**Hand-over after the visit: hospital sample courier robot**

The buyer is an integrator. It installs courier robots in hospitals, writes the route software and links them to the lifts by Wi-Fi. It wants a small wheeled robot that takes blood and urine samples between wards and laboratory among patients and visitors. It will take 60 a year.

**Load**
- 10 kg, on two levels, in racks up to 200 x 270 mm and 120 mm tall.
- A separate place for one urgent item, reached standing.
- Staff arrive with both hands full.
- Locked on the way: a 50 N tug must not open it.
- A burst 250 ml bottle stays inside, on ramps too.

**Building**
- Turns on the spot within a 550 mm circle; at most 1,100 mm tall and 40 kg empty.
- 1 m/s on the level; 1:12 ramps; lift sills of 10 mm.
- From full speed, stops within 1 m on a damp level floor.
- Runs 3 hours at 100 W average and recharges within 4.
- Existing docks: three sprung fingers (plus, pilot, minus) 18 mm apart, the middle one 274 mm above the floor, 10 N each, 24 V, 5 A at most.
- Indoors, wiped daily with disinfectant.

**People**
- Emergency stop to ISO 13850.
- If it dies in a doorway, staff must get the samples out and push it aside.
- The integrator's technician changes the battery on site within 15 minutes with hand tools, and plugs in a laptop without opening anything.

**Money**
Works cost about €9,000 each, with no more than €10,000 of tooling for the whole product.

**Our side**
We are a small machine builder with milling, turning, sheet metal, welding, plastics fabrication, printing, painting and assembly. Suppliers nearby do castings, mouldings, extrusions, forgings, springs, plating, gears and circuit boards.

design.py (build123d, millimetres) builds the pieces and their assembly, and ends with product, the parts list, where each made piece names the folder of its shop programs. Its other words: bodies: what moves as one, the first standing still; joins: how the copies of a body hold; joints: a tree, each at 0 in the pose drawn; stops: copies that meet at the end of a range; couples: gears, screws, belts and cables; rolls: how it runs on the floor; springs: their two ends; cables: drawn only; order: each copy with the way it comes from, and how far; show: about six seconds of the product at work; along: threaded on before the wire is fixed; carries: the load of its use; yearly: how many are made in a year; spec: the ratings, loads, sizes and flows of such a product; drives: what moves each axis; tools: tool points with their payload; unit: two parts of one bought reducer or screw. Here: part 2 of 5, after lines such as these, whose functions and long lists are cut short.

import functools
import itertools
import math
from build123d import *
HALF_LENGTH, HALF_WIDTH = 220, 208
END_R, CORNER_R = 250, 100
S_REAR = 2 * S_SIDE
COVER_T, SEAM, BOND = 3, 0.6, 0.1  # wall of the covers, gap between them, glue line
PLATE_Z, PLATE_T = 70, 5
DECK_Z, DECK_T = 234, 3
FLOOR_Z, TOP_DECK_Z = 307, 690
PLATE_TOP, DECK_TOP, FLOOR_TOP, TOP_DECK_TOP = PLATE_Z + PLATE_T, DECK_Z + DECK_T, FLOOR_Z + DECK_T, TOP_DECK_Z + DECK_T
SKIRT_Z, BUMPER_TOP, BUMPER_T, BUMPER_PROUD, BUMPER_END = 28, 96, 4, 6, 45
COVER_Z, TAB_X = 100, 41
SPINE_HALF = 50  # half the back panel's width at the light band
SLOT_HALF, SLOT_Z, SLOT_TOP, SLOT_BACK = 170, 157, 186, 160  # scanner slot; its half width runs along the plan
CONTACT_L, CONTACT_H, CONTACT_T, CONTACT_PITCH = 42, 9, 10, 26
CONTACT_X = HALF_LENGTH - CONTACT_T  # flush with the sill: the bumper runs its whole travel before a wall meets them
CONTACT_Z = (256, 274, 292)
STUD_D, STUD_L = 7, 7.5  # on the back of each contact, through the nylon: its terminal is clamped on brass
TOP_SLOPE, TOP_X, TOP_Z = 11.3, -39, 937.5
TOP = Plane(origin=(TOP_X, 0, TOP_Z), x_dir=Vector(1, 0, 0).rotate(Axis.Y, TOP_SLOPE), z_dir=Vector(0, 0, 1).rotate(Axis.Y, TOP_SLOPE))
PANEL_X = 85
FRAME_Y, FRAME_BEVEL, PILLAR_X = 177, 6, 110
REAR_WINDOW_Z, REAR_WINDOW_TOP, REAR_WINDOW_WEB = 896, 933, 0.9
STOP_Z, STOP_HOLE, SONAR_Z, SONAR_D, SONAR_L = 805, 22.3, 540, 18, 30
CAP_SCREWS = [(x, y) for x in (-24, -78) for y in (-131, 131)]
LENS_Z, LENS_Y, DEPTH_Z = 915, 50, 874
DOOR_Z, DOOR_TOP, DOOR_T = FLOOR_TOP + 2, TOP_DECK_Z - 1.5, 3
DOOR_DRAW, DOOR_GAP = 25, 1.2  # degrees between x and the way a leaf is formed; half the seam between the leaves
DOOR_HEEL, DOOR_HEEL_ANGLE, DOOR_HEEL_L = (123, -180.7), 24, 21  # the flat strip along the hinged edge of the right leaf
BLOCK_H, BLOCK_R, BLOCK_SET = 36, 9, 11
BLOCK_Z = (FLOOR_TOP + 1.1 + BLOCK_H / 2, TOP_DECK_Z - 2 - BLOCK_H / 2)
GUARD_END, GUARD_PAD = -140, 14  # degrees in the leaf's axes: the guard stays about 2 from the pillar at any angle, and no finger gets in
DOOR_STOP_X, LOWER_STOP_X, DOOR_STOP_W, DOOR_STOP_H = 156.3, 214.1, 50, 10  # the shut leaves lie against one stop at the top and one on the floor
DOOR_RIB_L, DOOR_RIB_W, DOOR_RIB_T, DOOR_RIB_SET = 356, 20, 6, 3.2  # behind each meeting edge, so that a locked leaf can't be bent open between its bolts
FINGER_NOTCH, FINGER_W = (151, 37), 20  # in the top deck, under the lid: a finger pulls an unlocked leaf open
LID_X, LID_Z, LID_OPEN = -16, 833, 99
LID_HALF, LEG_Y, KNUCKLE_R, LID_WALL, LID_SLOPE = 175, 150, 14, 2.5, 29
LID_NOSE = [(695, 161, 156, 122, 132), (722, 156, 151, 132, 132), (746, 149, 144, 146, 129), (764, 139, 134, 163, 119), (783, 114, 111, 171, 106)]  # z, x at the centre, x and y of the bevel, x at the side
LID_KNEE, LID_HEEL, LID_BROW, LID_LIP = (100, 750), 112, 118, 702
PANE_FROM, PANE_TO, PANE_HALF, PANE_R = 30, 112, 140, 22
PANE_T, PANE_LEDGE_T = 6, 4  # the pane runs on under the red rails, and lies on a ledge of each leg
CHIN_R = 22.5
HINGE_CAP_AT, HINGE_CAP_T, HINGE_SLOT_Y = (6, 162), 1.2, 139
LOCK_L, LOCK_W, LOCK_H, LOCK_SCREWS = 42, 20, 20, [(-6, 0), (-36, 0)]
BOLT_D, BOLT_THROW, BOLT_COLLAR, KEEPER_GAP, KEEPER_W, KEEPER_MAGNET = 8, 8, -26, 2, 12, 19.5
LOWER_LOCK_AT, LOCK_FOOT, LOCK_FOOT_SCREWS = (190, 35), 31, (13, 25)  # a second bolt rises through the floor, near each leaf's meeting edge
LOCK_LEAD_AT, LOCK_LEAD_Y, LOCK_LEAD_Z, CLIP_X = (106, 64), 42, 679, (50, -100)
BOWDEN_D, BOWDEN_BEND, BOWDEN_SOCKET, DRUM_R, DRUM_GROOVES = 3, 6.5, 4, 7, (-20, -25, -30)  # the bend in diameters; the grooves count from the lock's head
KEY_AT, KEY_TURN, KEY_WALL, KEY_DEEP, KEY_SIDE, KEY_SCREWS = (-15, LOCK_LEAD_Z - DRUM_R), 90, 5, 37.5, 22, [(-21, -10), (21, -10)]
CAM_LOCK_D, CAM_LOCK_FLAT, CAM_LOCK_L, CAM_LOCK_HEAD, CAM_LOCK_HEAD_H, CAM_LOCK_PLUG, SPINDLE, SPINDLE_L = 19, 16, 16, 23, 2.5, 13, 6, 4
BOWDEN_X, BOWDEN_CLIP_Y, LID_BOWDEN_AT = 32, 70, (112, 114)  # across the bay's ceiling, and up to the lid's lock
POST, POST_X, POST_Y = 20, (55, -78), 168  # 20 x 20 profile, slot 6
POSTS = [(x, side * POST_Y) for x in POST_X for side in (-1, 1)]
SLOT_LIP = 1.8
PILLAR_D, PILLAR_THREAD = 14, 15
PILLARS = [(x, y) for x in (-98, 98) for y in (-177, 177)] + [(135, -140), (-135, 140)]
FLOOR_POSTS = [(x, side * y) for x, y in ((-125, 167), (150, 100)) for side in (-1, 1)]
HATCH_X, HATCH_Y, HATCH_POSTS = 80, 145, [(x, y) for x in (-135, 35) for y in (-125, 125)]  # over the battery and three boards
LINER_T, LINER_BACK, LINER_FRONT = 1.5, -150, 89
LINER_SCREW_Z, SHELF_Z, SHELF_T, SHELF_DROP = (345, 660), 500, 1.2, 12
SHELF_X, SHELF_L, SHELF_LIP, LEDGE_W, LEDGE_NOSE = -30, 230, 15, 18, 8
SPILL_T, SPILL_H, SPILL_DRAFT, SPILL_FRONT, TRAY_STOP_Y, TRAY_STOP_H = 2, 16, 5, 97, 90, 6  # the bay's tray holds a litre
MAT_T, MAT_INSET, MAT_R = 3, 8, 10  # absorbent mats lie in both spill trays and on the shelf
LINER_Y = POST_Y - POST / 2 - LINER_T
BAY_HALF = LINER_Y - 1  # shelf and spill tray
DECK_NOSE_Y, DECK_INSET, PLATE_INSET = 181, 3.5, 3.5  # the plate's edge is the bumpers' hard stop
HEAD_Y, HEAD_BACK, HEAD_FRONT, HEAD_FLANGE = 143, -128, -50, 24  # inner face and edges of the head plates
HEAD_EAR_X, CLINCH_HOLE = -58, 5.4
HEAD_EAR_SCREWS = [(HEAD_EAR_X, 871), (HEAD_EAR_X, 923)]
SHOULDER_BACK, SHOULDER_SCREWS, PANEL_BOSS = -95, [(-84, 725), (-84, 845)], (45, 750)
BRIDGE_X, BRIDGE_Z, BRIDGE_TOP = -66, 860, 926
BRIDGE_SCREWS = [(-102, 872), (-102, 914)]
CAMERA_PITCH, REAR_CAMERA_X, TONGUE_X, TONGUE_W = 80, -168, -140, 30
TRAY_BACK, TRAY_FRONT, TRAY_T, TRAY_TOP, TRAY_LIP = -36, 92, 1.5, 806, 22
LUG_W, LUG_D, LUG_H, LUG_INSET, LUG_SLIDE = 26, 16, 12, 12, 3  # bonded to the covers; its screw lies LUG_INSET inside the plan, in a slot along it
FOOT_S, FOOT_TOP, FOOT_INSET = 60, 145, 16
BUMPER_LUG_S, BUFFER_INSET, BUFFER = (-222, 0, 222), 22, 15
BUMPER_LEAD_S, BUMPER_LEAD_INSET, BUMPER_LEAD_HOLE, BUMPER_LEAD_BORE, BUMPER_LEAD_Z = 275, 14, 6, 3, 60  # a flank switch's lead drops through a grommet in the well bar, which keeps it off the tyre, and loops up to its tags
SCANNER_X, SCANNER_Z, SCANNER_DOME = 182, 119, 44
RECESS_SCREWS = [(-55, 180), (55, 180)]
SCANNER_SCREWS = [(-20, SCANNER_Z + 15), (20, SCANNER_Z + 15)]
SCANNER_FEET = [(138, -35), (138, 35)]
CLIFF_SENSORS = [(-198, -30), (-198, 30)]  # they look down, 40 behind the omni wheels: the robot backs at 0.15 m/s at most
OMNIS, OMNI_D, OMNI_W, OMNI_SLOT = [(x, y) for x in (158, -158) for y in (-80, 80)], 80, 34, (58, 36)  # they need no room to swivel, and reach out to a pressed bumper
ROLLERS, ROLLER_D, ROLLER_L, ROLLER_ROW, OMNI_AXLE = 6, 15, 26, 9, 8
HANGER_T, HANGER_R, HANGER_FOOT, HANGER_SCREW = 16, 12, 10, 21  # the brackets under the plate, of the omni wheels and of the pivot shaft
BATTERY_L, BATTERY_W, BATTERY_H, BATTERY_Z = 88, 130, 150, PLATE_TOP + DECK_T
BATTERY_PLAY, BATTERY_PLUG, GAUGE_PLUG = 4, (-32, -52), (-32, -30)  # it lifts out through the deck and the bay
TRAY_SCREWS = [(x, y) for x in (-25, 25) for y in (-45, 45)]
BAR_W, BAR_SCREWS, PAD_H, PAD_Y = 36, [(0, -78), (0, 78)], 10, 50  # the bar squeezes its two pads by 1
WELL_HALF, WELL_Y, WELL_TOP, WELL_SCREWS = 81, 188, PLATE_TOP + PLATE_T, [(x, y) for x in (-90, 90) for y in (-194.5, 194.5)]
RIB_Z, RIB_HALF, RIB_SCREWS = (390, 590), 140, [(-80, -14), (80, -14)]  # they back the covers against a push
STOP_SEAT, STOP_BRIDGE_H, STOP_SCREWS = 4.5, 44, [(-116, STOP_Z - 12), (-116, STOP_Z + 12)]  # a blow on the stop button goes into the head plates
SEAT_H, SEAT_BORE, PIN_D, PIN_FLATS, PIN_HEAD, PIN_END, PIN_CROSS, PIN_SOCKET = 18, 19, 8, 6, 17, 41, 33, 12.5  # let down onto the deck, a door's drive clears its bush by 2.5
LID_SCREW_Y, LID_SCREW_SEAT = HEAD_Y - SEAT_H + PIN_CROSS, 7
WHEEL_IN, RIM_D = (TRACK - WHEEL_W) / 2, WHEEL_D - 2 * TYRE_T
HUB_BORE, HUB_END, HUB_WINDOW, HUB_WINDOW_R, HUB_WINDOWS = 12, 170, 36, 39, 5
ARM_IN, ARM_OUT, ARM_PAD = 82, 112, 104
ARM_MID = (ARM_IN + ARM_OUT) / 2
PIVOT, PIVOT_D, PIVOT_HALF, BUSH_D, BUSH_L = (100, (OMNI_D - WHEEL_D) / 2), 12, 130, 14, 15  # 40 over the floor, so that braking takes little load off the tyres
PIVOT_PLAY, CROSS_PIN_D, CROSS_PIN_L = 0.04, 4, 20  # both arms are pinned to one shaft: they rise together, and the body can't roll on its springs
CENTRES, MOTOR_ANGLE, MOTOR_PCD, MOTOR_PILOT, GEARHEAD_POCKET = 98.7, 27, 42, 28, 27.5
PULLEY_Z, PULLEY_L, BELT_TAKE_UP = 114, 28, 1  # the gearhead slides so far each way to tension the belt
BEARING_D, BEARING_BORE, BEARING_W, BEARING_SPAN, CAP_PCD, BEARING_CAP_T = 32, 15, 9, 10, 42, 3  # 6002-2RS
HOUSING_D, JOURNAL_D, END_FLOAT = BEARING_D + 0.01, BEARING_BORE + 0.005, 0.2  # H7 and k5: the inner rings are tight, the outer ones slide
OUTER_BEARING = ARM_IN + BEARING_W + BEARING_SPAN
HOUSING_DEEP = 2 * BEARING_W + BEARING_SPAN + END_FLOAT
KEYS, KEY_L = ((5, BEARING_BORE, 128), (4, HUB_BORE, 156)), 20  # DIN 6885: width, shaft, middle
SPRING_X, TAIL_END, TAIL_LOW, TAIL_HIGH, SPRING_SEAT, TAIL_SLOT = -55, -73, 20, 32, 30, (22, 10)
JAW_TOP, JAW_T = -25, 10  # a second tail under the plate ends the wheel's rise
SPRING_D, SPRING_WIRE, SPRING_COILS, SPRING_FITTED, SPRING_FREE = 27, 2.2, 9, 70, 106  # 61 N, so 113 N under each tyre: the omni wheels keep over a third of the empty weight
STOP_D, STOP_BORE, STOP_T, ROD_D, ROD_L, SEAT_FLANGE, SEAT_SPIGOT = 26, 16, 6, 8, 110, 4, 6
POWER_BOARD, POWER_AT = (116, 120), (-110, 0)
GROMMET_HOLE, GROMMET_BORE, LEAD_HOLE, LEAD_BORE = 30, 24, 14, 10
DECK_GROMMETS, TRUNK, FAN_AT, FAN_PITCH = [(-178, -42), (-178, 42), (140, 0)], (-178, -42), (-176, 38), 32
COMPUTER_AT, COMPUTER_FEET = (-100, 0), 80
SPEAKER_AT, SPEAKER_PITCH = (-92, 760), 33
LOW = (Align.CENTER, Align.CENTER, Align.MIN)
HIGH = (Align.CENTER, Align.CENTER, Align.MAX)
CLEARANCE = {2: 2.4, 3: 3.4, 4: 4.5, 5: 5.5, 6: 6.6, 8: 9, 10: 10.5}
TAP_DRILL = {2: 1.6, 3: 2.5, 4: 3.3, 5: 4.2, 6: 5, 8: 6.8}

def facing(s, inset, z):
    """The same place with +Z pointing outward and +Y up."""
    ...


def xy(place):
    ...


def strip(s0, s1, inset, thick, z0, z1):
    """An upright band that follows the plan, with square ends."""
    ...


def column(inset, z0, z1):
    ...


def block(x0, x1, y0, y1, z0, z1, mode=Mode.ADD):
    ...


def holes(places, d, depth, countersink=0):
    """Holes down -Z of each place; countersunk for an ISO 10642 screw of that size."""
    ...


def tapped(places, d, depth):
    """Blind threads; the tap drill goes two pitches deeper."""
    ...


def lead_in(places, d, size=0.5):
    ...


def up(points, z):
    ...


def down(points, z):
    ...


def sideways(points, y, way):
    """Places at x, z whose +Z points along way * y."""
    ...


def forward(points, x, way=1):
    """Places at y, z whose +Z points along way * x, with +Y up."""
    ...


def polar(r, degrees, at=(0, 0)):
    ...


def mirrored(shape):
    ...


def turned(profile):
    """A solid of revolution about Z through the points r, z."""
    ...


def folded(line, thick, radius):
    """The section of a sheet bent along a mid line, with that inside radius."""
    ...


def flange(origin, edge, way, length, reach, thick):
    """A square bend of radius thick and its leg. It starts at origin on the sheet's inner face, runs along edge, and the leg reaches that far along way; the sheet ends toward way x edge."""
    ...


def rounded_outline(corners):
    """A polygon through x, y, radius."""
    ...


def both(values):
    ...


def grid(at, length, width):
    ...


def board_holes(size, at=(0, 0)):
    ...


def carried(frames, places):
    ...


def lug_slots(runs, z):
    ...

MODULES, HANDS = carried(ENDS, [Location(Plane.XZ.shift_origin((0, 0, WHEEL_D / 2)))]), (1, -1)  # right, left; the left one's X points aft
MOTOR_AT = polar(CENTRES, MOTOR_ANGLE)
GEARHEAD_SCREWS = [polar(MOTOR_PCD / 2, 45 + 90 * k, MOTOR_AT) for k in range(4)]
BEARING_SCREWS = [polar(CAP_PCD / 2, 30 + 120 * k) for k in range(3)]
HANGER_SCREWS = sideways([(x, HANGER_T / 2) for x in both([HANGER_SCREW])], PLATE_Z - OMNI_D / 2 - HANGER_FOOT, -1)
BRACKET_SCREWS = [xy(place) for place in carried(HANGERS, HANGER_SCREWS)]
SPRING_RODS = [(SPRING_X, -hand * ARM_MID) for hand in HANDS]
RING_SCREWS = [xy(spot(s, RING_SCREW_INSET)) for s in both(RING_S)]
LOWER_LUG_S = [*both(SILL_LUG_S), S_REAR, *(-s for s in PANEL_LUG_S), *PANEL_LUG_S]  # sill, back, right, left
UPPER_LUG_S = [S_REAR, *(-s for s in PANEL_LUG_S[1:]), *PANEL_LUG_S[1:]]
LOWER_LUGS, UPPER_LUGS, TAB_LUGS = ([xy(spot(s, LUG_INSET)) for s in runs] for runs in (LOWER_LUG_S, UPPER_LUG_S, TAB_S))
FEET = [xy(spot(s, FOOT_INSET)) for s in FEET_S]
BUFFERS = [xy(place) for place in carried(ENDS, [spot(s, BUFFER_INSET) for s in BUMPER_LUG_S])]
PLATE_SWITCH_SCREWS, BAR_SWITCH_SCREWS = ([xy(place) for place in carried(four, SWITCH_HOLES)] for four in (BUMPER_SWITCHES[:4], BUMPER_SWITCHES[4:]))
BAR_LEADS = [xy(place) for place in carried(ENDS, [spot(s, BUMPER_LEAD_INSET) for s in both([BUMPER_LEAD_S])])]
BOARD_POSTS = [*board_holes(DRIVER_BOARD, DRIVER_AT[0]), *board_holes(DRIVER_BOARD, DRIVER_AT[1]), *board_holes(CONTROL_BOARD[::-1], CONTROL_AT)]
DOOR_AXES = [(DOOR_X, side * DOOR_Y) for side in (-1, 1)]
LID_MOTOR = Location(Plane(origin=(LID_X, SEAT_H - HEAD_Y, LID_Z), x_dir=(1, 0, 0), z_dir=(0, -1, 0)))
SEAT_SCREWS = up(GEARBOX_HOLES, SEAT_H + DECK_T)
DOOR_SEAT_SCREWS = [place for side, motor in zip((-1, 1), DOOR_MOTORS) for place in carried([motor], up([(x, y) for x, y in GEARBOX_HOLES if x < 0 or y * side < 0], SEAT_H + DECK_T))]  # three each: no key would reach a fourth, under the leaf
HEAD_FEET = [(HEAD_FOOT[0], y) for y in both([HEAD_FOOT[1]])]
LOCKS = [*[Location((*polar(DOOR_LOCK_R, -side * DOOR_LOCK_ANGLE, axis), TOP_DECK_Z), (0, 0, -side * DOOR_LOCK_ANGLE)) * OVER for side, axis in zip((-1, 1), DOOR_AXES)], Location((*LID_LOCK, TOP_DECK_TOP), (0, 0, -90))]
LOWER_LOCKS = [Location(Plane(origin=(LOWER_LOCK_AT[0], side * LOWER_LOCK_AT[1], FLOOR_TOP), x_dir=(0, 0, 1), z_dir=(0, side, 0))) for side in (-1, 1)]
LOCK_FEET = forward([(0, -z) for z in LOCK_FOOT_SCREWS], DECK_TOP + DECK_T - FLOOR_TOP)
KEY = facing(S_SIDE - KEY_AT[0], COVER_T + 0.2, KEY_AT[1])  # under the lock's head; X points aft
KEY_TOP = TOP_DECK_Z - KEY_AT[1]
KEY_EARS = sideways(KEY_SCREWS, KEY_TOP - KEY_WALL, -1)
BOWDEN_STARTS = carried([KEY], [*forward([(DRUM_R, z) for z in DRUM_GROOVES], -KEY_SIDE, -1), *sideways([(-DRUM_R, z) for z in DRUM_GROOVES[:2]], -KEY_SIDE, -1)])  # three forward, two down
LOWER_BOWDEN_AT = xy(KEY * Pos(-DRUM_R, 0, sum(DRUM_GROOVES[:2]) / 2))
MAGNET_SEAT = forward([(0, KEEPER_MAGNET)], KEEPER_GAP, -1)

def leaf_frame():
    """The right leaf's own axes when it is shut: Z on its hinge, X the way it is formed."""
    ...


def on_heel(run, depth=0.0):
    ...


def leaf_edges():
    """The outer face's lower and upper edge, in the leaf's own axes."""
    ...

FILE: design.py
def leaf_inside(edge, depth, count=40):
    """Points that lie depth under an edge of the leaf, straight behind it along X."""
    curve = edge.geom_adaptor()
    points = []
    for k in range(count + 1):
        u = curve.FirstParameter() + (curve.LastParameter() - curve.FirstParameter()) * k / count
        way = Vector(curve.DN(u, 1)).normalized()
        points.append(Vector(curve.Value(u)) - Vector(depth / abs(way.Y), 0, 0))
    return points


def leaf_layer(*depths):
    """What lies between two depths under the right leaf's face."""
    sections = []
    for edge in leaf_edges():
        outer, inner = (leaf_inside(edge, depth) for depth in depths)
        sides = [Edge.make_spline(points, parameters=list(range(len(points)))) for points in (outer, inner[::-1])]
        sections.append(Wire([sides[0], Edge.make_line(outer[-1], inner[-1]), sides[1], Edge.make_line(inner[0], outer[0])]))
    return Solid.make_loft(sections, ruled=True)


@functools.cache
def make_right_door():
    with BuildPart() as door:
        add(leaf_layer(0, DOOR_T))
        split(bisect_by=Plane(leaf_frame().inverse() * Location(Plane.XZ.offset(DOOR_GAP))))
    return door.part


def make_left_door():
    return mirrored(make_right_door())


def make_door_rib():
    """X runs up the leaf's meeting edge and Y into the bay; it ends short of both stops."""
    half, w = DOOR_RIB_L / 2, DOOR_RIB_W
    with BuildPart() as rib:
        extrude(rounded_outline([(-half, 0, 0), (half, 0, 0), (half, w, w / 2), (-half, w, w / 2)]), amount=DOOR_RIB_T, dir=(0, 0, 1))
    return rib.part


def make_door_stop():
    with BuildPart() as stop:
        with BuildSketch(Plane.XZ):
            with Locations((DOOR_STOP_X, TOP_DECK_Z - BOND)):
                Polygon((0, 0), (-24, 0), (-24, -2), (-6, -DOOR_STOP_H), (0, -DOOR_STOP_H), align=None)
        extrude(amount=DOOR_STOP_W / 2, both=True)
    return stop.part


def under_heel(run, depth):
    """A point that deep under the glue line of the leaf's flat strip, in the leaf's own axes."""
    return xy(leaf_frame().inverse() * Pos(*on_heel(run, DOOR_T + 0.15 + depth)))


PAD_ANGLE = DOOR_HEEL_ANGLE + DOOR_DRAW - 90  # the glue line is a tangent to the hinge block's round back
BACK_R = Vector(under_heel(0, 0)).dot(Vector(polar(1, PAD_ANGLE)))
BLOCK_SETS = [(0, z) for z in both([BLOCK_SET])]


def make_hinge_block():
    """In the right leaf's axes, about its own mid height; turned over, it serves the left leaf."""
    with BuildPart() as hinge:
        with BuildSketch():
            with BuildLine():
                Polyline(polar(BACK_R, PAD_ANGLE), under_heel(DOOR_HEEL_L - 1, 0), under_heel(DOOR_HEEL_L - 1, 3), polar(BACK_R, PAD_ANGLE + 150))
                ThreePointArc(polar(BACK_R, PAD_ANGLE + 150), (-BACK_R, 0), polar(BACK_R, PAD_ANGLE))
            make_face()
        extrude(amount=BLOCK_H / 2, both=True)
        holes(up([(0, 0)], BLOCK_H / 2), PIN_D, BLOCK_H)
        lead_in(up([(0, 0)], BLOCK_H / 2) + down([(0, 0)], -BLOCK_H / 2), PIN_D)
        holes(forward(BLOCK_SETS, -BLOCK_R - 1, -1), 4, BLOCK_R + 1)
    return hinge.part


def make_hinge_guard():
    """It butts on the leaf's heel and carries its face on round the hinge. The two blocks nest in its ends, which sets them in line. Turned over, it serves the left leaf."""
    half, heel = (BLOCK_Z[1] - BLOCK_Z[0]) / 2, under_heel(0, -DOOR_T - 0.15)

    def sector(r0, r1, clear_of_leaf):
        with BuildSketch() as ring:
            Circle(r1)
            Circle(r0, mode=Mode.SUBTRACT)
            Polygon((0, 0), polar(3 * r1, GUARD_END), polar(3 * r1, PAD_ANGLE), align=None, mode=Mode.INTERSECT)
            if clear_of_leaf:
                with Locations((0, heel[1] - 0.15)):
                    Rectangle(20, 20, align=Align.MIN, mode=Mode.SUBTRACT)
        return ring.sketch
    with BuildPart() as guard:
        extrude(sector(BACK_R + BOND, BACK_R + BOND + DOOR_T, True), amount=half + BLOCK_H / 2 - 1, both=True)
        with BuildSketch():  # between the blocks it is bonded to the leaf
            add([sector(BACK_R - 2.5, BACK_R + 1, True), sector(BACK_R - 2.5, BACK_R, False)])
            Polygon(polar(BACK_R, PAD_ANGLE), under_heel(GUARD_PAD, 0), under_heel(GUARD_PAD, 2.5), polar(BACK_R - 2.5, PAD_ANGLE), align=None)
        extrude(amount=half - BLOCK_H / 2 - BOND, both=True)
    return guard.part


def keeper_holes(lock):
    holes(carried([lock], forward([(0, LOCK_H / 2)], KEEPER_GAP, -1)), BOLT_D + 1.5, KEEPER_W)
    lead_in(carried([lock], forward([(0, LOCK_H / 2)], KEEPER_GAP, -1)), BOLT_D + 1.5, 0.8)
    holes(carried([lock], MAGNET_SEAT), 6.2, 3)


@functools.cache
def make_right_keeper():
    lock = leaf_frame().inverse() * LOCKS[0]
    with BuildPart() as keeper:
        with Locations(lock):
            block(-9, 25, 0, 32, 2.5, 26)
        add(leaf_layer(0, DOOR_T + 3.5), mode=Mode.INTERSECT)  # bonding pad
        with Locations(lock):
            block(KEEPER_GAP, KEEPER_GAP + KEEPER_W, -9.5, 32, 2.5, 26)
        add(leaf_layer(-20, DOOR_T + 0.15), mode=Mode.SUBTRACT)
        keeper_holes(lock)
    return keeper.part


def make_left_keeper():
    return mirrored(make_right_keeper())


@functools.cache
def make_right_lower_keeper():
    lock = leaf_frame().inverse() * LOWER_LOCKS[0]
    with BuildPart() as keeper:
        with Locations(lock):
            block(KEEPER_GAP + 0.2, 32, -32, 0, -3, 32)
        add(leaf_layer(0, DOOR_T + 3.5), mode=Mode.INTERSECT)  # bonding pad
        with Locations(lock):
            block(KEEPER_GAP + 0.2, KEEPER_GAP + KEEPER_W, -32, 9.5, 2.5, 26)
        add(leaf_layer(-20, DOOR_T + 0.15), mode=Mode.SUBTRACT)
        keeper_holes(lock)
    return keeper.part


def make_left_lower_keeper():
    return mirrored(make_right_lower_keeper())


def make_lock_bracket():
    """In its lock's axes. It stands on the base deck, and its tip lies in the floor's window, which takes a pull on the leaf."""
    t = DECK_T
    foot = DECK_TOP - FLOOR_TOP + t / 2
    with BuildPart() as bracket:
        extrude(Plane.XZ * folded([(0, -t / 2), (foot, -t / 2), (foot, -LOCK_FOOT)], t, t), amount=LOCK_W / 2, both=True)
        holes(up(LOCK_SCREWS, 0) + LOCK_FEET, CLEARANCE[3], t)
    return bracket.part


def make_release_housing():
    """It hangs under the top deck; X points aft and Z out of the left side."""
    t, inner = KEY_WALL, DRUM_R + 6
    with BuildPart() as housing:
        block(-KEY_SIDE, inner, -KEY_SIDE, KEY_TOP, -KEY_DEEP, -CAM_LOCK_L - 0.5)
        block(-inner, inner, -inner, KEY_TOP - t, t - KEY_DEEP, 0, Mode.SUBTRACT)
        block(-KEY_SIDE - 4, KEY_SIDE + 4, KEY_TOP - t, KEY_TOP, -KEY_DEEP, 0)
        block(-16, 16, -16, KEY_TOP, -t, 0)
        with BuildSketch():  # the lock's flats keep it from turning
            Circle(CAM_LOCK_D / 2 + 0.2)
            Rectangle(2 * CAM_LOCK_D, CAM_LOCK_FLAT + 0.4, mode=Mode.INTERSECT)
        extrude(amount=-t, mode=Mode.SUBTRACT)
        holes(up([(0, 0)], t - KEY_DEEP), SPINDLE + 0.5, t)
        holes(KEY_EARS, CLEARANCE[3], t)
        for d, depth in ((BOWDEN_D + 0.4, BOWDEN_SOCKET), (2, KEY_SIDE - inner)):
            holes(carried([KEY.inverse()], BOWDEN_STARTS), d, depth)
    return housing.part


def make_release_drum():
    """It goes in through the lock's hole, and the lock's spindle shuts it in."""
    rim, floor, face, end = DRUM_R + 0.8, DRUM_R - 0.5, -CAM_LOCK_L - 0.5, KEY_WALL - KEY_DEEP + 0.3
    grooves = [corner for z in DRUM_GROOVES for corner in ((rim, z + 1.2), (floor, z + 0.6), (floor, z - 0.6), (rim, z - 1.2))]
    with BuildPart() as drum:
        add(turned([(0, face), (rim, face), *grooves, (rim, end), (SPINDLE / 2, end), (SPINDLE / 2, 0.5 - KEY_DEEP), (SPINDLE / 2 - 0.5, -KEY_DEEP), (0, -KEY_DEEP)]))
        with Locations((0, 0, face)):
            Box(SPINDLE + 0.4, SPINDLE + 0.4, SPINDLE_L, align=HIGH, mode=Mode.SUBTRACT)
        holes(sideways([(0, z) for z in DRUM_GROOVES], rim, 1) + forward([(0, z) for z in DRUM_GROOVES[:2]], -rim, -1), 2.6, 3)  # for the wires' nipples
    return drum.part


# ======================================================================== Lid, drawn shut about its hinge
def nose_body(inset):
    sections = []
    for z, centre, corner_x, corner_y, side_x in LID_NOSE:
        left = [Vector(x - inset - LID_X, y - inset, z - LID_Z) for x, y in ((corner_x, corner_y), (side_x, LID_HALF), (-60, LID_HALF))]
        right = [Vector(p.X, -p.Y, p.Z) for p in left]
        round_front = Edge.make_three_point_arc(right[0], (centre - inset - LID_X, 0, z - LID_Z), left[0])
        corners = left + right[::-1]
        sections.append(Wire([round_front, *(Edge.make_line(a, b) for a, b in zip(corners, corners[1:]))]))
    return Solid.make_loft(sections)


def leg_frame():
    """X along the shut lid's legs, Z out of its top."""
    return Location((0, 0, 0), (0, LID_SLOPE, 0))


def hinge_cap_outline(grow):
    with BuildSketch() as oval:
        SlotOverall(19 + 2 * grow, 11 + 2 * grow, rotation=90)
    return oval.sketch


def make_hinge_cap():
    with BuildPart() as cap:
        extrude(hinge_cap_outline(0), amount=HINGE_CAP_T)
    return cap.part


def make_lid():
    knee, heel, sole = (LID_KNEE[0] - LID_X, LID_KNEE[1] - LID_Z), LID_HEEL - LID_X, LID_NOSE[0][0] - LID_Z
    crown = [polar(KNUCKLE_R, 90 - LID_SLOPE), polar(220, -LID_SLOPE, polar(KNUCKLE_R, 90 - LID_SLOPE))]
    with BuildPart() as lid:
        add(nose_body(0))
        block(-30, LID_NOSE[-1][4] - LID_X - 4, -LID_HALF, LID_HALF, LID_NOSE[-1][0] - LID_Z, 30)
        with BuildSketch(Plane.XZ) as side:
            Polygon(polar(KNUCKLE_R, 270 - LID_SLOPE), knee, (heel, sole - 1), (crown[1][0], sole - 1), crown[1], crown[0], align=None)
            fillet(side.vertices().sort_by_distance((*knee, 0))[0], 12)
            Circle(KNUCKLE_R)
        extrude(amount=LID_HALF + 5, both=True, mode=Mode.INTERSECT)
        with BuildSketch(Plane.XY.offset(30)):  # window
            with Locations((LID_BROW - LID_X, 0)):
                RectangleRounded(300, 2 * LEG_Y, 6, align=(Align.MAX, Align.CENTER))
        extrude(amount=-200, mode=Mode.SUBTRACT)
        with BuildPart(mode=Mode.SUBTRACT):  # hollow of the nose
            add(nose_body(LID_WALL + 1))
            block(0, 200, -LEG_Y + 6, LEG_Y - 6, -200, LID_NOSE[3][0] + 2 - LID_Z, Mode.INTERSECT)
            with Locations(leg_frame()):  # it leaves a full wall under the crown
                block(0, 220, -LEG_Y, LEG_Y, KNUCKLE_R - LID_WALL, 2 * KNUCKLE_R, Mode.SUBTRACT)
        with BuildPart(mode=Mode.SUBTRACT):  # hollow of the legs; the powder runs out at the sole
            add(nose_body(LID_WALL + 1))
            block(0, LID_NOSE[-1][4] - LID_X - 10, -LID_HALF + LID_WALL, LID_HALF - LID_WALL, LID_NOSE[-1][0] - LID_Z, 30)
            extrude(offset(side.sketch, -LID_WALL, mode=Mode.PRIVATE), amount=LID_HALF, both=True, mode=Mode.INTERSECT)
            block(-30, 200, -LEG_Y - LID_WALL, LEG_Y + LID_WALL, -200, 30, Mode.SUBTRACT)
            block(-30, KNUCKLE_R + 2, -200, 200, -200, 30, Mode.SUBTRACT)
            block(-30, 200, -200, 200, -200, LID_LIP + LID_WALL - LID_Z, Mode.SUBTRACT)  # a full wall over the finger gap
        holes(down([(heel + 7, y) for y in both([LEG_Y + 8])], sole), 6, 12)
        with BuildSketch(Plane.YZ.offset(heel - LID_WALL)):  # finger gap under the lip
            with Locations((0, sole - 1)):
                Trapezoid(2 * LID_HALF - 16, LID_LIP - LID_NOSE[0][0] + 1, 30, align=(Align.CENTER, Align.MIN))
        extrude(amount=80, mode=Mode.SUBTRACT)
        lock = Pos(-LID_X, 0, -LID_Z) * LOCKS[2]
        with BuildPart():  # a rib in the nose is the keeper of the lid's bolt
            with BuildSketch(Plane(lock * Location(Plane.YZ.offset(KEEPER_GAP)))):
                Polygon((-9.5, 2), (8, 2), (16, 10), (40, 10), (40, 60), (-9.5, 60), align=None)
            extrude(amount=KEEPER_W)
            add(nose_body(1), mode=Mode.INTERSECT)
        keeper_holes(lock)
        for y in both([HINGE_CAP_AT[1]]):
            extrude(leg_frame() * Pos(HINGE_CAP_AT[0], y, KNUCKLE_R - HINGE_CAP_T - BOND) * hinge_cap_outline(0.25), amount=2, mode=Mode.SUBTRACT)
        with Locations(leg_frame()):  # ledges under the pane
            for way in (-1, 1):
                block(PANE_FROM, PANE_TO - PANE_R / 2, way * PANE_HALF, way * (LEG_Y + 1), -PANE_T - 2 * BOND, -PANE_T - 2 * BOND - PANE_LEDGE_T)
        with Locations(leg_frame()):  # each knuckle drops over the two flats of its pin
            for way in (-1, 1):
                block(-KNUCKLE_R - 1, PIN_D / 2 + 0.2, way * (LEG_Y - 1), way * (LID_HALF - 3), -PIN_FLATS / 2 - 0.1, PIN_FLATS / 2 + 0.1, Mode.SUBTRACT)
        screws = [leg_frame() * place for place in down([(0, way * LID_SCREW_Y) for way in (-1, 1)], -KNUCKLE_R - 1)]
        holes(screws, 6.5, KNUCKLE_R + 1 - LID_SCREW_SEAT)
        holes(screws, CLEARANCE[3], KNUCKLE_R + 7)
    return lid.part


def make_lid_pane():
    with BuildPart() as pane:
        with BuildSketch(Plane.XY.offset(-BOND)) as outline:
            with Locations((PANE_FROM, 0)):
                Rectangle(PANE_TO - PANE_FROM, 2 * (LEG_Y - 0.3), align=(Align.MIN, Align.CENTER))
            fillet(outline.vertices().group_by(Axis.X)[-1], PANE_R + 4)
        extrude(amount=-PANE_T)
    return pane.part


def make_pane_rail():
    with BuildPart() as rail:
        with BuildSketch() as outline:
            with Locations((PANE_FROM, PANE_HALF - PANE_R)):
                Rectangle(PANE_TO - PANE_FROM + 4, LEG_Y - BOND - PANE_HALF + PANE_R, align=Align.MIN)
            fillet(outline.vertices().sort_by_distance((PANE_TO, LEG_Y, 0))[0], PANE_R + 4)
            RectangleRounded(2 * (PANE_TO + BOND), 2 * (PANE_HALF + BOND), PANE_R + BOND, mode=Mode.SUBTRACT)
        extrude(amount=COVER_T)
    return rail.part


# ======================================================================== Frame
def make_base_plate():
    step = 4 - WHEEL_IN
    well = [(-42, -68, 6), (62, -68, 6), (62, step, 5), (WELL_HALF, step, 5), (WELL_HALF, -HALF_WIDTH, 0), (-WELL_HALF, -HALF_WIDTH, 0), (-WELL_HALF, step, 6), (-42, step, 6)]
    with BuildPart() as plate:
        add(column(PLATE_INSET, PLATE_Z, PLATE_TOP))
        for hand in HANDS:
            extrude(rounded_outline([(x, hand * y, r) for x, y, r in well[::hand]]), amount=100, dir=(0, 0, 1), mode=Mode.SUBTRACT)
        with BuildSketch(Plane.XY.offset(PLATE_Z)):
            with Locations(*OMNIS):
                RectangleRounded(*OMNI_SLOT, 4)
        extrude(amount=PLATE_T, mode=Mode.SUBTRACT)
        for points, d in ((PILLARS, CLEARANCE[6]), (BRACKET_SCREWS, 5), (FEET, CLEARANCE[4]), (CLIFF_SENSORS, SONAR_D + 0.3),
                          (SPRING_RODS, ROD_D), (TRAY_SCREWS + WELL_SCREWS + SCANNER_FEET + BUFFERS, 4), (board_holes(POWER_BOARD, POWER_AT), 3), (PLATE_SWITCH_SCREWS, 2)):
            holes(up(points, PLATE_TOP), d, PLATE_T)
    return plate.part


def make_well_bar():
    """It closes the right wheel's well; with the bar off, wheel and belt slide off their shafts."""
    with BuildPart() as bar:
        add(column(PLATE_INSET, PLATE_TOP, WELL_TOP))
        block(WELL_SCREWS[0][0] - 8, 8 - WELL_SCREWS[0][0], -WELL_Y, -HALF_WIDTH, PLATE_TOP, WELL_TOP, Mode.INTERSECT)
        for points, d, countersink in ((WELL_SCREWS, CLEARANCE[4], 4), (TAB_LUGS, CLEARANCE[4], 0), (BAR_SWITCH_SCREWS, 2, 0), (BAR_LEADS, BUMPER_LEAD_HOLE, 0)):
            holes(up([p for p in points if p[1] < 0], WELL_TOP), d, PLATE_T, countersink)
    return bar.part


def make_base_deck():
    with BuildPart() as deck:
        add(column(0, DECK_Z, DECK_TOP))
        add(strip(S_REAR - SPINE_HALF - SEAM, S_REAR + SPINE_HALF + SEAM, -2, DECK_INSET + 2, DECK_Z, DECK_TOP), mode=Mode.SUBTRACT)
        with BuildSketch(Plane.XY.offset(DECK_Z)):
            RectangleRounded(BATTERY_L + 2 * BATTERY_PLAY, BATTERY_W + 2 * BATTERY_PLAY, 5)
        extrude(amount=DECK_T, mode=Mode.SUBTRACT)
        for points, d in ((PILLARS, CLEARANCE[6]), (POSTS, CLEARANCE[5]), (FLOOR_POSTS + HATCH_POSTS, CLEARANCE[4]), (DECK_GROMMETS, GROMMET_HOLE), (BAR_SCREWS, CLINCH_HOLE), (RING_SCREWS + BOARD_POSTS, 3)):
            holes(up(points, DECK_TOP), d, DECK_T)
        holes(carried(LOWER_LOCKS, LOCK_FEET), 3, 2 * DECK_T)
        extrude(lug_slots(LOWER_LUG_S, DECK_Z), amount=DECK_T, mode=Mode.SUBTRACT)
    return deck.part


def make_bay_floor():
    with BuildPart() as floor:
        add(column(DECK_INSET, FLOOR_Z, FLOOR_TOP))
        block(LINER_BACK - 4, -300, -300, 300, FLOOR_Z, FLOOR_TOP, Mode.SUBTRACT)
        with BuildSketch(Plane.XY.offset(FLOOR_Z)):
            with Locations(*POSTS):
                RectangleRounded(POST + 1, POST + 1, 1)
            with Locations((HATCH_X, 0)):
                RectangleRounded(300, 2 * HATCH_Y, 10, align=(Align.MAX, Align.CENTER))
            with Locations(*[xy(lock * Pos(0, 0, (LOCK_H - DECK_T) / 2)) for lock in LOWER_LOCKS]):
                RectangleRounded(LOCK_W + 1, LOCK_H + DECK_T + 1, 0.8)
            with Locations(LOWER_BOWDEN_AT):
                Circle(LEAD_HOLE / 2)
        extrude(amount=DECK_T, mode=Mode.SUBTRACT)
        holes(up(FLOOR_POSTS, FLOOR_TOP), CLEARANCE[4], DECK_T, countersink=4)
        holes(up(DOOR_AXES, FLOOR_TOP), PIN_D + 2, DECK_T)
        holes(DOOR_SEAT_SCREWS, CLEARANCE[3], DECK_T, countersink=3)
    return floor.part


def make_floor_hatch():
    with BuildPart() as hatch:
        with BuildSketch(Plane.XY.offset(FLOOR_Z)):
            with Locations((HATCH_X - SEAM, 0)):
                RectangleRounded(HATCH_X - SEAM - LINER_BACK - LINER_T, 2 * (HATCH_Y - SEAM), 10 - SEAM, align=(Align.MAX, Align.CENTER))
            with Locations((HATCH_X - 20, 0)):
                SlotOverall(10, 3, rotation=90, mode=Mode.SUBTRACT)  # for a hook to lift it
        extrude(amount=DECK_T)
        holes(up(HATCH_POSTS, FLOOR_TOP), CLEARANCE[4], DECK_T, countersink=4)
    return hatch.part


def make_top_deck():
    nose = [(PANEL_X - 1, DECK_NOSE_Y, 0), (133, DECK_NOSE_Y, 8), (153, 130, 40), (157, 0, 0)]
    with BuildPart() as deck:
        add(column(DECK_INSET, TOP_DECK_Z, TOP_DECK_TOP))
        block(PANEL_X - 1, 300, -300, 300, TOP_DECK_Z, TOP_DECK_TOP, Mode.SUBTRACT)
        extrude(Pos(0, 0, TOP_DECK_Z) * rounded_outline([(x, -y, r) for x, y, r in nose[:-1]] + [(*nose[-1][:2], 1500)] + nose[-2::-1]), amount=DECK_T, dir=(0, 0, 1))
        for points, d in ((POSTS, CLEARANCE[5]), ([LOCK_LEAD_AT], LEAD_HOLE), (grid(COMPUTER_AT, COMPUTER_FEET, COMPUTER_FEET), CLEARANCE[3]), (DOOR_AXES, PIN_D + 2),
                          ([TRUNK, LID_BOWDEN_AT], GROMMET_HOLE), ([FAN_AT], 36), (HEAD_FEET, CLINCH_HOLE), (grid(FAN_AT, FAN_PITCH, FAN_PITCH), 3)):
            holes(up(points, TOP_DECK_TOP), d, DECK_T)
        holes(carried(LOCKS, up(LOCK_SCREWS, 0)), CLEARANCE[3], DECK_T)
        holes(carried([KEY], KEY_EARS), 3, KEY_WALL + DECK_T)
        with BuildSketch(Plane.XY.offset(TOP_DECK_Z)):
            with Locations(*[(FINGER_NOTCH[0] + FINGER_W / 2, y) for y in both([FINGER_NOTCH[1]])]):
                SlotCenterToCenter(FINGER_W, FINGER_W)
        extrude(amount=DECK_T, mode=Mode.SUBTRACT)
        extrude(lug_slots(UPPER_LUG_S, TOP_DECK_Z), amount=DECK_T, mode=Mode.SUBTRACT)
    return deck.part


def make_base_pillar():
    r, high = PILLAR_D / 2, DECK_Z - PLATE_TOP
    with BuildPart() as pillar:
        add(turned([(0, 0), (r - 0.5, 0), (r, 0.5), (r, high - 0.5), (r - 0.5, high), (0, high)]))
        tapped(up([(0, 0)], high) + down([(0, 0)], 0), 6, PILLAR_THREAD)
    return pillar.part


def post_section():
    half = POST / 2
    groove = [(half + 1, 3.1), (half - SLOT_LIP, 3.1), (half - SLOT_LIP, 5.5), (6.7, 5.5), (3.9, 2.7)]
    with BuildSketch() as section:
        RectangleRounded(POST, POST, 1.5)
        with PolarLocations(0, 4):
            Polygon(*[(x, -y) for x, y in groove[::-1]], *groove, align=None, mode=Mode.SUBTRACT)
        Circle(TAP_DRILL[5] / 2, mode=Mode.SUBTRACT)
    return section.sketch

def make_post():
    high = TOP_DECK_Z - DECK_TOP
    with BuildPart() as post:
        extrude(post_section(), amount=high, dir=(0, 0, 1))
        holes(up([(0, 0)], high) + down([(0, 0)], 0), 5, 15)
    return post.part


def make_bay_liner():
    y, front = LINER_Y + LINER_T / 2, LINER_FRONT - LINER_T / 2
    line = [(front, -FRAME_Y), (front, -y), (LINER_BACK, -y), (LINER_BACK, y), (front, y), (front, FRAME_Y)]
    with BuildPart() as liner:
        extrude(Pos(0, 0, FLOOR_TOP) * folded(line, LINER_T, 3), amount=TOP_DECK_Z - FLOOR_TOP - 0.5, dir=(0, 0, 1))
        for side in (-1, 1):
            holes(sideways([(x, z) for x in POST_X for z in (*LINER_SCREW_Z, SHELF_Z - SHELF_DROP)], side * LINER_Y, -side), CLEARANCE[5], LINER_T)
        holes(forward([(y, z + drop) for z in RIB_Z for y, drop in RIB_SCREWS], LINER_BACK + LINER_T / 2), CLEARANCE[4], LINER_T)
        holes(forward([(LOCK_LEAD_Y, LOCK_LEAD_Z)], LINER_BACK + LINER_T / 2) + sideways([(BOWDEN_X, LOCK_LEAD_Z)], LINER_Y, -1), LEAD_HOLE, LINER_T)
    return liner.part


def make_shelf():
    """A pan: its four lips keep the racks aboard."""
    t = SHELF_T
    x, y = SHELF_L / 2 - 2 * t, BAY_HALF - 2 * t
    with BuildPart() as shelf:
        block(-x, x, -y, y, 0, t)
        for side in (-1, 1):
            add(flange((side * (2 - x), side * y, t), (side, 0, 0), (0, 0, 1), 2 * x - 4, SHELF_LIP, t))
            add(flange((side * x, side * (y - 2), t), (0, -side, 0), (0, 0, 1), 2 * y - 4, SHELF_LIP, t))
    return shelf.part


def make_shelf_ledge():
    """The shelf lies on z = 0 between its two noses, and lifts out without a tool. Y points into the bay; it has the holes for both sides."""
    t = SHELF_T
    x = SHELF_L / 2 + 0.5 - t
    with BuildPart() as ledge:
        block(-x, x, 2 * t, LEDGE_W, -t, 0)
        add(flange((4 - x, 2 * t, -t), (1, 0, 0), (0, 0, -1), 2 * x - 8, 2 * SHELF_DROP - 2 * t, t))
        add(flange((x, LEDGE_W, 0), (0, -1, 0), (0, 0, 1), LEDGE_W - 2 * t, LEDGE_NOSE, t))
        add(flange((-x, 2 * t, 0), (0, 1, 0), (0, 0, 1), LEDGE_W - 2 * t, LEDGE_NOSE, t))
        holes(sideways([(at, t / 2 - SHELF_DROP) for at in both([post - SHELF_X for post in POST_X])], t, 1), CLEARANCE[5], t)
    return ledge.part


BAY_TRAY, UPPER_TRAY = (LINER_BACK + LINER_T, SPILL_FRONT, BAY_HALF), (TRAY_BACK + 2, TRAY_FRONT - 2, POST_Y - 5)  # back, front and half width at the rim


def tub(back, front, half, inset, high):
    """A spill tray's shape so far under its outer face, up to that height."""
    lean = (SPILL_H - inset) * math.tan(math.radians(SPILL_DRAFT)) + inset
    with BuildPart() as shape:
        with BuildSketch(Plane.XY.offset(inset)):
            with Locations(((back + front) / 2, 0)):
                RectangleRounded(front - back - 2 * lean, 2 * (half - lean), 14 - lean)
        extrude(amount=high - inset, taper=-SPILL_DRAFT)
        fillet(shape.edges().group_by(Axis.Z)[0], 5 - inset)
    return shape.part


def spill_tray(size):
    with BuildPart() as tray:
        add(tub(*size, 0, SPILL_H))
        add(tub(*size, SPILL_T, SPILL_H + 1), mode=Mode.SUBTRACT)
    return tray.part


def make_spill_tray():
    """It covers the hatch, and lifts out for washing."""
    return spill_tray(BAY_TRAY)


def make_upper_spill_tray():
    return spill_tray(UPPER_TRAY)


def absorbent_mat(length, half):
    with BuildPart() as mat:
        with BuildSketch():
            RectangleRounded(length - 2 * MAT_INSET, 2 * (half - MAT_INSET), MAT_R)
        extrude(amount=MAT_T)
    return mat.part


def make_mat():
    """It serves the shelf and the bay's spill tray."""
    return absorbent_mat(SHELF_L, BAY_HALF)


def make_upper_mat():
    return absorbent_mat(UPPER_TRAY[1] - UPPER_TRAY[0], UPPER_TRAY[2])


def make_lid_tray():
    t, floor, half = TRAY_T, TOP_DECK_TOP + TRAY_T, FRAME_Y - 2 * TRAY_T
    back, front = TRAY_BACK + 2 * t, TRAY_FRONT - 2 * t
    with BuildPart() as tray:
        block(back, front, -half, half, TOP_DECK_TOP, floor)
        add(flange((back, 2 - half, floor), (0, 1, 0), (0, 0, 1), 2 * half - 4, TRAY_TOP - floor, t))
        add(flange((front, half - 2, floor), (0, -1, 0), (0, 0, 1), 2 * half - 4, TRAY_LIP, t))
        add(flange((back + 2, half, floor), (1, 0, 0), (0, 0, 1), front - back - 4, TRAY_TOP - floor, t))
        add(flange((front - 2, -half, floor), (-1, 0, 0), (0, 0, 1), front - back - 4, TRAY_TOP - floor, t))
        with BuildSketch(Plane.XZ):  # the sides slope under the lid's legs
            Polygon((LID_X, TRAY_TOP), (TRAY_FRONT, LID_KNEE[1] - 8), (TRAY_FRONT, TRAY_TOP + 1), (LID_X, TRAY_TOP + 1), align=None)
        extrude(amount=HALF_WIDTH, both=True, mode=Mode.SUBTRACT)
        holes(up(POSTS[:2], floor), CLEARANCE[5], t)
        for side in (-1, 1):
            holes(sideways([PANEL_BOSS], side * FRAME_Y, side), CLEARANCE[4], t)
    return tray.part


@functools.cache
def make_right_head_plate():
    t, y = DECK_T, -HEAD_Y
    crest = [TOP.from_local_coords((x, y, -2 * t)) for x in (HEAD_BACK - TOP_X, HEAD_FRONT - TOP_X)]
    sole = TOP_DECK_TOP + 2 * t
    with BuildPart() as plate:
        with BuildSketch(Plane.XZ.offset(HEAD_Y)):
            Polygon((HEAD_BACK, sole), (HEAD_FRONT, sole), (HEAD_FRONT, LID_Z - CHIN_R), (LID_X, LID_Z - CHIN_R), (LID_X, LID_Z + CHIN_R), (HEAD_FRONT, LID_Z + CHIN_R),
                    *[(p.X, p.Z) for p in crest[::-1]], align=None)
            with Locations((LID_X, LID_Z)):
                Circle(CHIN_R)
        extrude(amount=t, dir=(0, -1, 0))
        add(flange((HEAD_BACK, y - t, sole), (1, 0, 0), (0, -1, 0), HEAD_FRONT - HEAD_BACK, FRAME_Y - HEAD_Y - t - 0.5, t).mirror(Plane.XY.offset(sole)))
        add(flange(crest[1], -TOP.x_dir, (0, 1, 0), HEAD_FRONT - HEAD_BACK, HEAD_FLANGE, t))
        outer = y - t
        for points, d in (([(LID_X, LID_Z)], PIN_D + 2), (HEAD_EAR_SCREWS + SHOULDER_SCREWS, CLINCH_HOLE), (BRIDGE_SCREWS + STOP_SCREWS, CLEARANCE[4]), ([SPEAKER_AT], 36), (grid(SPEAKER_AT, SPEAKER_PITCH, SPEAKER_PITCH), 3)):
            holes(sideways(points, outer, -1), d, t)
        holes(carried([LID_MOTOR], SEAT_SCREWS), CLEARANCE[3], t, countersink=3)
        holes(up([POSTS[2]], TOP_DECK_TOP + t), CLEARANCE[5], t)
        holes(up(HEAD_FEET[:1], TOP_DECK_TOP + t), CLEARANCE[4], t)
        holes(carried([Location(TOP)], up([p for p in CAP_SCREWS if p[1] < 0], 0)), CLINCH_HOLE, t)
    return plate.part


def make_left_head_plate():
    return mirrored(make_right_head_plate())


def make_camera_bridge():
    t = DECK_T
    x, y, back = BRIDGE_X - t / 2, HEAD_Y - t / 2, BRIDGE_SCREWS[0][0] - 10
    with BuildPart() as bridge:
        extrude(Pos(0, 0, BRIDGE_Z) * folded([(back, -y), (x, -y), (x, y), (back, y)], t, t), amount=BRIDGE_TOP - BRIDGE_Z, dir=(0, 0, 1))
        holes(forward([(y, z) for z in (LENS_Z, DEPTH_Z) for y in both([CAMERA_PITCH / 2])], BRIDGE_X), CLEARANCE[3], t)
        holes(forward([(0, LENS_Z), (0, DEPTH_Z)], BRIDGE_X), 14, t)  # plugs
        for side in (-1, 1):
            holes(sideways(BRIDGE_SCREWS, side * HEAD_Y, side), CLINCH_HOLE, t)
    return bridge.part


def make_rear_camera_mount():
    low, high = REAR_WINDOW_Z - 8, REAR_WINDOW_TOP + 7
    with BuildPart() as mount:
        block(REAR_CAMERA_X, REAR_CAMERA_X + 4, -46, 46, low, high)
        for z0, z1 in ((low, low + 3), (high - 3, high)):
            block(-HALF_LENGTH, REAR_CAMERA_X, -42, 42, z0, z1)
        for z0, z1 in ((low - 14, low), (high, high + 14)):  # bonding pads
            add(strip(S_REAR - 36, S_REAR + 36, COVER_T + BOND, 3, z0, z1))
        add(column(COVER_T + BOND, 0, 1000), mode=Mode.INTERSECT)
        with Locations(Location(TOP)):
            block(TONGUE_X - 4, TONGUE_X + 4, -TONGUE_W / 2, TONGUE_W / 2, -26, 5)
        holes(forward([(y, LENS_Z) for y in both([CAMERA_PITCH / 2])], REAR_CAMERA_X + 4), CLEARANCE[3], 4)
        holes(forward([(0, LENS_Z)], REAR_CAMERA_X + 4), 14, 4)
    return mount.part


def make_scanner_bracket():
    t = DECK_T
    x = SLOT_BACK - COVER_T - t / 2
    with BuildPart() as bracket:
        extrude(Plane.XZ * folded([(SCANNER_FEET[0][0] - 10, PLATE_TOP + t / 2), (x, PLATE_TOP + t / 2), (x, SLOT_TOP + 2)], t, t), amount=RECESS_SCREWS[1][0] + 6, both=True)
        holes(up(SCANNER_FEET, PLATE_TOP + t), CLEARANCE[4], t)
        for points, d in ((SCANNER_SCREWS, CLEARANCE[3]), (RECESS_SCREWS, 3), ([(0, SCANNER_Z + 15)], 18)):
            holes(forward(points, x + t / 2), d, t)
    return bracket.part


def make_battery_tray():
    t = DECK_T
    x, y = BATTERY_L / 2 + 0.5 - t, BATTERY_W / 2 + 0.5 - t
    with BuildPart() as tray:
        block(-x, x, -y, y, PLATE_TOP, BATTERY_Z)
        for side in (-1, 1):
            add(flange((side * (4 - x), side * y, BATTERY_Z), (side, 0, 0), (0, 0, 1), 2 * x - 8, 20, t))
            add(flange((side * x, side * (y - 4), BATTERY_Z), (0, -side, 0), (0, 0, 1), 2 * y - 8, 20, t))
        holes(up(TRAY_SCREWS, BATTERY_Z), CLEARANCE[4], t, countersink=4)
    return tray.part


def make_battery_bar():
    with BuildPart() as bar:
        with BuildSketch(Plane.XY.offset(DECK_TOP)):
            RectangleRounded(BAR_W, 2 * BAR_SCREWS[1][1] + 16, 5)
        extrude(amount=DECK_T)
        holes(up(BAR_SCREWS, DECK_TOP + DECK_T), CLEARANCE[4], DECK_T)
    return bar.part


def make_back_rib():
    """Its underside lies on z = 0, its flange on the liner's back."""
    t = DECK_T
    edge = LINER_BACK - LINER_T / 2 - 2 * t
    with BuildPart() as rib:
        add(column(DECK_INSET, 0, t))
        block(-HALF_LENGTH, edge, -RIB_HALF, RIB_HALF, 0, t, Mode.INTERSECT)
        add(flange((edge, 10 - RIB_HALF, 0), (0, 1, 0), (0, 0, -1), 2 * RIB_HALF - 20, 22, t))
        holes(up(DECK_GROMMETS[:2], t), GROMMET_HOLE, t)
        holes(up([(DECK_GROMMETS[0][0], y) for y in (-82, 0, 82)], t), 22, t)  # cooling air
        holes(forward(RIB_SCREWS, edge + 2 * t), CLINCH_HOLE, t)
    return rib.part


def make_stop_bridge():
    t = DECK_T
    x, y = STOP_SEAT - HALF_LENGTH + t / 2, HEAD_Y - t / 2
    half = [(STOP_SCREWS[0][0] + 9, y), (HEAD_BACK - 6, y), (x, 24)]
    with BuildPart() as bridge:
        extrude(Pos(0, 0, STOP_Z) * folded(half + [(a, -b) for a, b in half[::-1]], t, t), amount=STOP_BRIDGE_H / 2, both=True)
        holes([facing(S_REAR, STOP_SEAT, STOP_Z)], STOP_HOLE, t)
        for side in (-1, 1):
            holes(sideways(STOP_SCREWS, side * HEAD_Y, side), CLINCH_HOLE, t)
    return bridge.part


def make_cover_lug():
    """X points outward from the plan; its back is bonded to a cover."""
    with BuildPart() as lug:
        block(-COVER_T - LUG_D, 0, -LUG_W / 2, LUG_W / 2, -LUG_H / 2, LUG_H / 2)
        chamfer(lug.edges().filter_by(Axis.Z).group_by(Axis.X)[0], 6)
        with Locations((-END_R, 0, 0)):
            Cylinder(END_R - COVER_T - BOND, LUG_H, mode=Mode.INTERSECT)
        holes(up([(-LUG_INSET, 0)], LUG_H / 2), 5, LUG_H)  # M4 insert
    return lug.part


def make_cover_foot():
    with BuildPart() as foot:
        with BuildSketch(Plane.XZ):
            Polygon((-FOOT_INSET - 6, PLATE_TOP), (-PLATE_INSET - 1, PLATE_TOP), (-PLATE_INSET - 1, COVER_Z), (0, COVER_Z + 6), (0, FOOT_TOP), (-8, FOOT_TOP), (-12, COVER_Z), (-FOOT_INSET - 6, PLATE_TOP + LUG_H), align=None)
        extrude(amount=10, both=True)
        with Locations((-END_R, 0, 0)):
            Cylinder(END_R - COVER_T - BOND, FOOT_TOP, align=LOW, mode=Mode.INTERSECT)
        holes(down([(-FOOT_INSET, 0)], PLATE_TOP), 5, 9)  # M4 insert
    return foot.part


def make_bumper_lug():
    seat = PLATE_Z - BUFFER
    with BuildPart() as lug:
        with BuildSketch(Plane.XZ):
            Polygon((BUMPER_PROUD, SKIRT_Z + 4), (BUMPER_PROUD, PLATE_Z - 4), (-3, PLATE_Z - 4), (-5, seat), (-BUFFER_INSET - 8, seat), (-BUFFER_INSET - 8, seat - 6), (-14, seat - 6), (-2, SKIRT_Z + 4), align=None)
        extrude(amount=10, both=True)
        with Locations((-CORNER_R, 0, 0)):
            Cylinder(CORNER_R + BUMPER_PROUD - BUMPER_T - BOND, PLATE_Z, align=LOW, mode=Mode.INTERSECT)
        holes(up([(-BUFFER_INSET, 0)], seat), CLEARANCE[4], 6)
    return lug.part


def make_panel_boss():
    high = HALF_WIDTH - COVER_T - BOND - FRAME_Y - 3
    with BuildPart() as boss:
        add(turned([(0, 0), (6, 0), (7, high - 5), (13, high - 2.5), (13, high), (0, high)]))
        holes(down([(0, 0)], 0), 5, 10)  # M4 insert
    return boss.part


def make_contact_block():
    back = CONTACT_X
    with BuildPart() as holder:
        block(back - 4, HALF_LENGTH, -30, 30, CONTACT_Z[0] - 10, CONTACT_Z[-1] + 10)
        add(column(COVER_T + BOND, 0, 1000), mode=Mode.INTERSECT)
        with BuildSketch(Plane.YZ.offset(back)):
            with Locations(*[(0, z) for z in CONTACT_Z]):
                SlotOverall(CONTACT_L + 0.6, CONTACT_H + 0.6)
        extrude(amount=CONTACT_T, mode=Mode.SUBTRACT)
        holes(forward([(y, z) for z in CONTACT_Z for y in both([CONTACT_PITCH / 2])], back), CLEARANCE[3], 4)
        holes(forward([(0, z) for z in CONTACT_Z], back), STUD_D + 0.6, 4)
    return holder.part


# ======================================================================== Drive module
def arm_outline():
    """It straddles the base plate: the motor's nose and the spring's tail lie over it, the pivot's leg and the second tail under it."""
    nose, crown, (x, y), r = MOTOR_AT[0] + 31, MOTOR_AT[1] + 31, PIVOT, HANGER_R
    tails = [(TAIL_END, TAIL_HIGH, 3), (TAIL_END, TAIL_LOW, 3), (-27, TAIL_LOW, 9), (-27, JAW_TOP, 9), (TAIL_END, JAW_TOP, 3), (TAIL_END, JAW_TOP - JAW_T, 3)]
    leg = [(10, JAW_TOP - JAW_T, 40), (70, y - r, 40), (x + r, y - r, r - 1), (x + r, y + r, r - 1), (50, -14, 9)]
    return rounded_outline([*tails, *leg, (50, 8, 9), (nose, 8, 16), (nose, crown, 30), (58, crown, 30), (2, TAIL_HIGH, 20)])


def gearhead_slots():
    with BuildSketch() as slots:
        for points, wide in (([MOTOR_AT], MOTOR_PILOT + 0.1), (GEARHEAD_SCREWS, CLEARANCE[5])):
            with Locations(*points):
                SlotCenterToCenter(2 * BELT_TAKE_UP, wide, rotation=MOTOR_ANGLE)
    return slots.sketch


@functools.cache
def make_swing_arm():
    with BuildPart() as arm:
        extrude(Pos(0, 0, ARM_IN) * arm_outline(), amount=ARM_OUT - ARM_IN, dir=(0, 0, 1))
        with BuildSketch(Plane.XY.offset(ARM_IN)):  # open pocket for the gearhead
            with Locations(MOTOR_AT):
                Circle(GEARHEAD_POCKET)
                with Locations((0, -GEARHEAD_POCKET), (-120, -10)):
                    Rectangle(160, 80, align=Align.MIN)
        extrude(amount=ARM_PAD - ARM_IN, mode=Mode.SUBTRACT)
        extrude(Pos(0, 0, ARM_IN) * rounded_outline([(27, -28, 7), (44, -28, 7), (44, 27, 7), (27, 27, 7)]), amount=ARM_PAD - ARM_IN, dir=(0, 0, 1), mode=Mode.SUBTRACT)
        holes(down([(0, 0)], ARM_IN), HOUSING_D, HOUSING_DEEP)
        for points, d in (([(0, 0)], BEARING_D - 5), ([PIVOT], PIVOT_D)):
            holes(up(points, ARM_OUT), d, ARM_OUT - ARM_IN)
        extrude(Pos(0, 0, ARM_PAD) * gearhead_slots(), amount=ARM_OUT - ARM_PAD, dir=(0, 0, 1), mode=Mode.SUBTRACT)
        tapped(down(BEARING_SCREWS, ARM_IN), 3, 8)
        lead_in(down([(0, 0)], ARM_IN), HOUSING_D)
        lead_in(down([PIVOT], ARM_IN) + up([PIVOT], ARM_OUT), PIVOT_D)
        holes(sideways([(PIVOT[0], ARM_MID)], PIVOT[1] - HANGER_R, -1), CROSS_PIN_D, 2 * HANGER_R + 4)
        with BuildSketch(Plane.XZ.offset(-TAIL_HIGH)):  # the spring's rod passes here
            with Locations((SPRING_X, ARM_MID)):
                SlotOverall(*TAIL_SLOT)
        extrude(amount=TAIL_HIGH - TAIL_LOW, mode=Mode.SUBTRACT)
        holes(sideways([(SPRING_X, ARM_MID)], TAIL_HIGH, 1), SPRING_D + 0.5, TAIL_HIGH - SPRING_SEAT)
    return arm.part


def make_left_swing_arm():
    with BuildPart() as arm:
        add(make_swing_arm().mirror(Plane.YZ))
    return arm.part


def hanger(bore):
    """About its bore, with Y up to the base plate."""
    top, half, r = PLATE_Z - OMNI_D / 2, HANGER_SCREW + 6, HANGER_R
    side = [(r, -r, r - 1), (r, top - HANGER_FOOT, 4.2), (half, top - HANGER_FOOT, 1), (half, top, 0)]
    with BuildPart() as bracket:
        extrude(rounded_outline(side + [(-x, y, radius) for x, y, radius in side[::-1]]), amount=HANGER_T, dir=(0, 0, 1))
        holes(up([(0, 0)], HANGER_T), bore, HANGER_T)
        lead_in(down([(0, 0)], 0), bore)
        holes(HANGER_SCREWS, CLEARANCE[5], HANGER_FOOT)
    return bracket.part


def make_pivot_bracket():
    return hanger(BUSH_D)


def make_omni_bracket():
    return hanger(OMNI_AXLE)


def make_pivot_shaft():
    with BuildPart() as shaft:
        add(make_pin(PIVOT_D - PIVOT_PLAY, -PIVOT_HALF, PIVOT_HALF))
        holes(sideways([(0, z) for z in both([ARM_MID])], PIVOT_D / 2, 1), CROSS_PIN_D, PIVOT_D)
    return shaft.part


def axle_profile():
    """r, z from the head to the wheel's end."""
    r, seat, step, end = BEARING_BORE / 2 - 0.01, HUB_BORE / 2 - 0.01, PULLEY_Z + PULLEY_L - 0.5, HUB_END - 1
    journal = [(JOURNAL_D / 2, ARM_IN), (JOURNAL_D / 2, OUTER_BEARING + BEARING_W), (r, OUTER_BEARING + BEARING_W + 1)]
    return [(9, ARM_IN - 3), (9.5, ARM_IN - 2.5), (9.5, ARM_IN), *journal, (r, step - 0.5), (r - 0.5, step), (seat, step), (seat, end - 0.5), (seat - 0.5, end)]


def make_axle():
    with BuildPart() as axle:
        add(turned([(0, ARM_IN - 3), *axle_profile(), (0, HUB_END - 1)]))
        tapped(up([(0, 0)], HUB_END - 1), 5, 12)
        for wide, shaft, middle in KEYS:
            with BuildSketch(Plane.YZ.offset(shaft / 2 - wide / 2 - 0.5)):
                with Locations((0, middle)):
                    SlotOverall(KEY_L, wide, rotation=90)
            extrude(amount=wide, mode=Mode.SUBTRACT)
    return axle.part
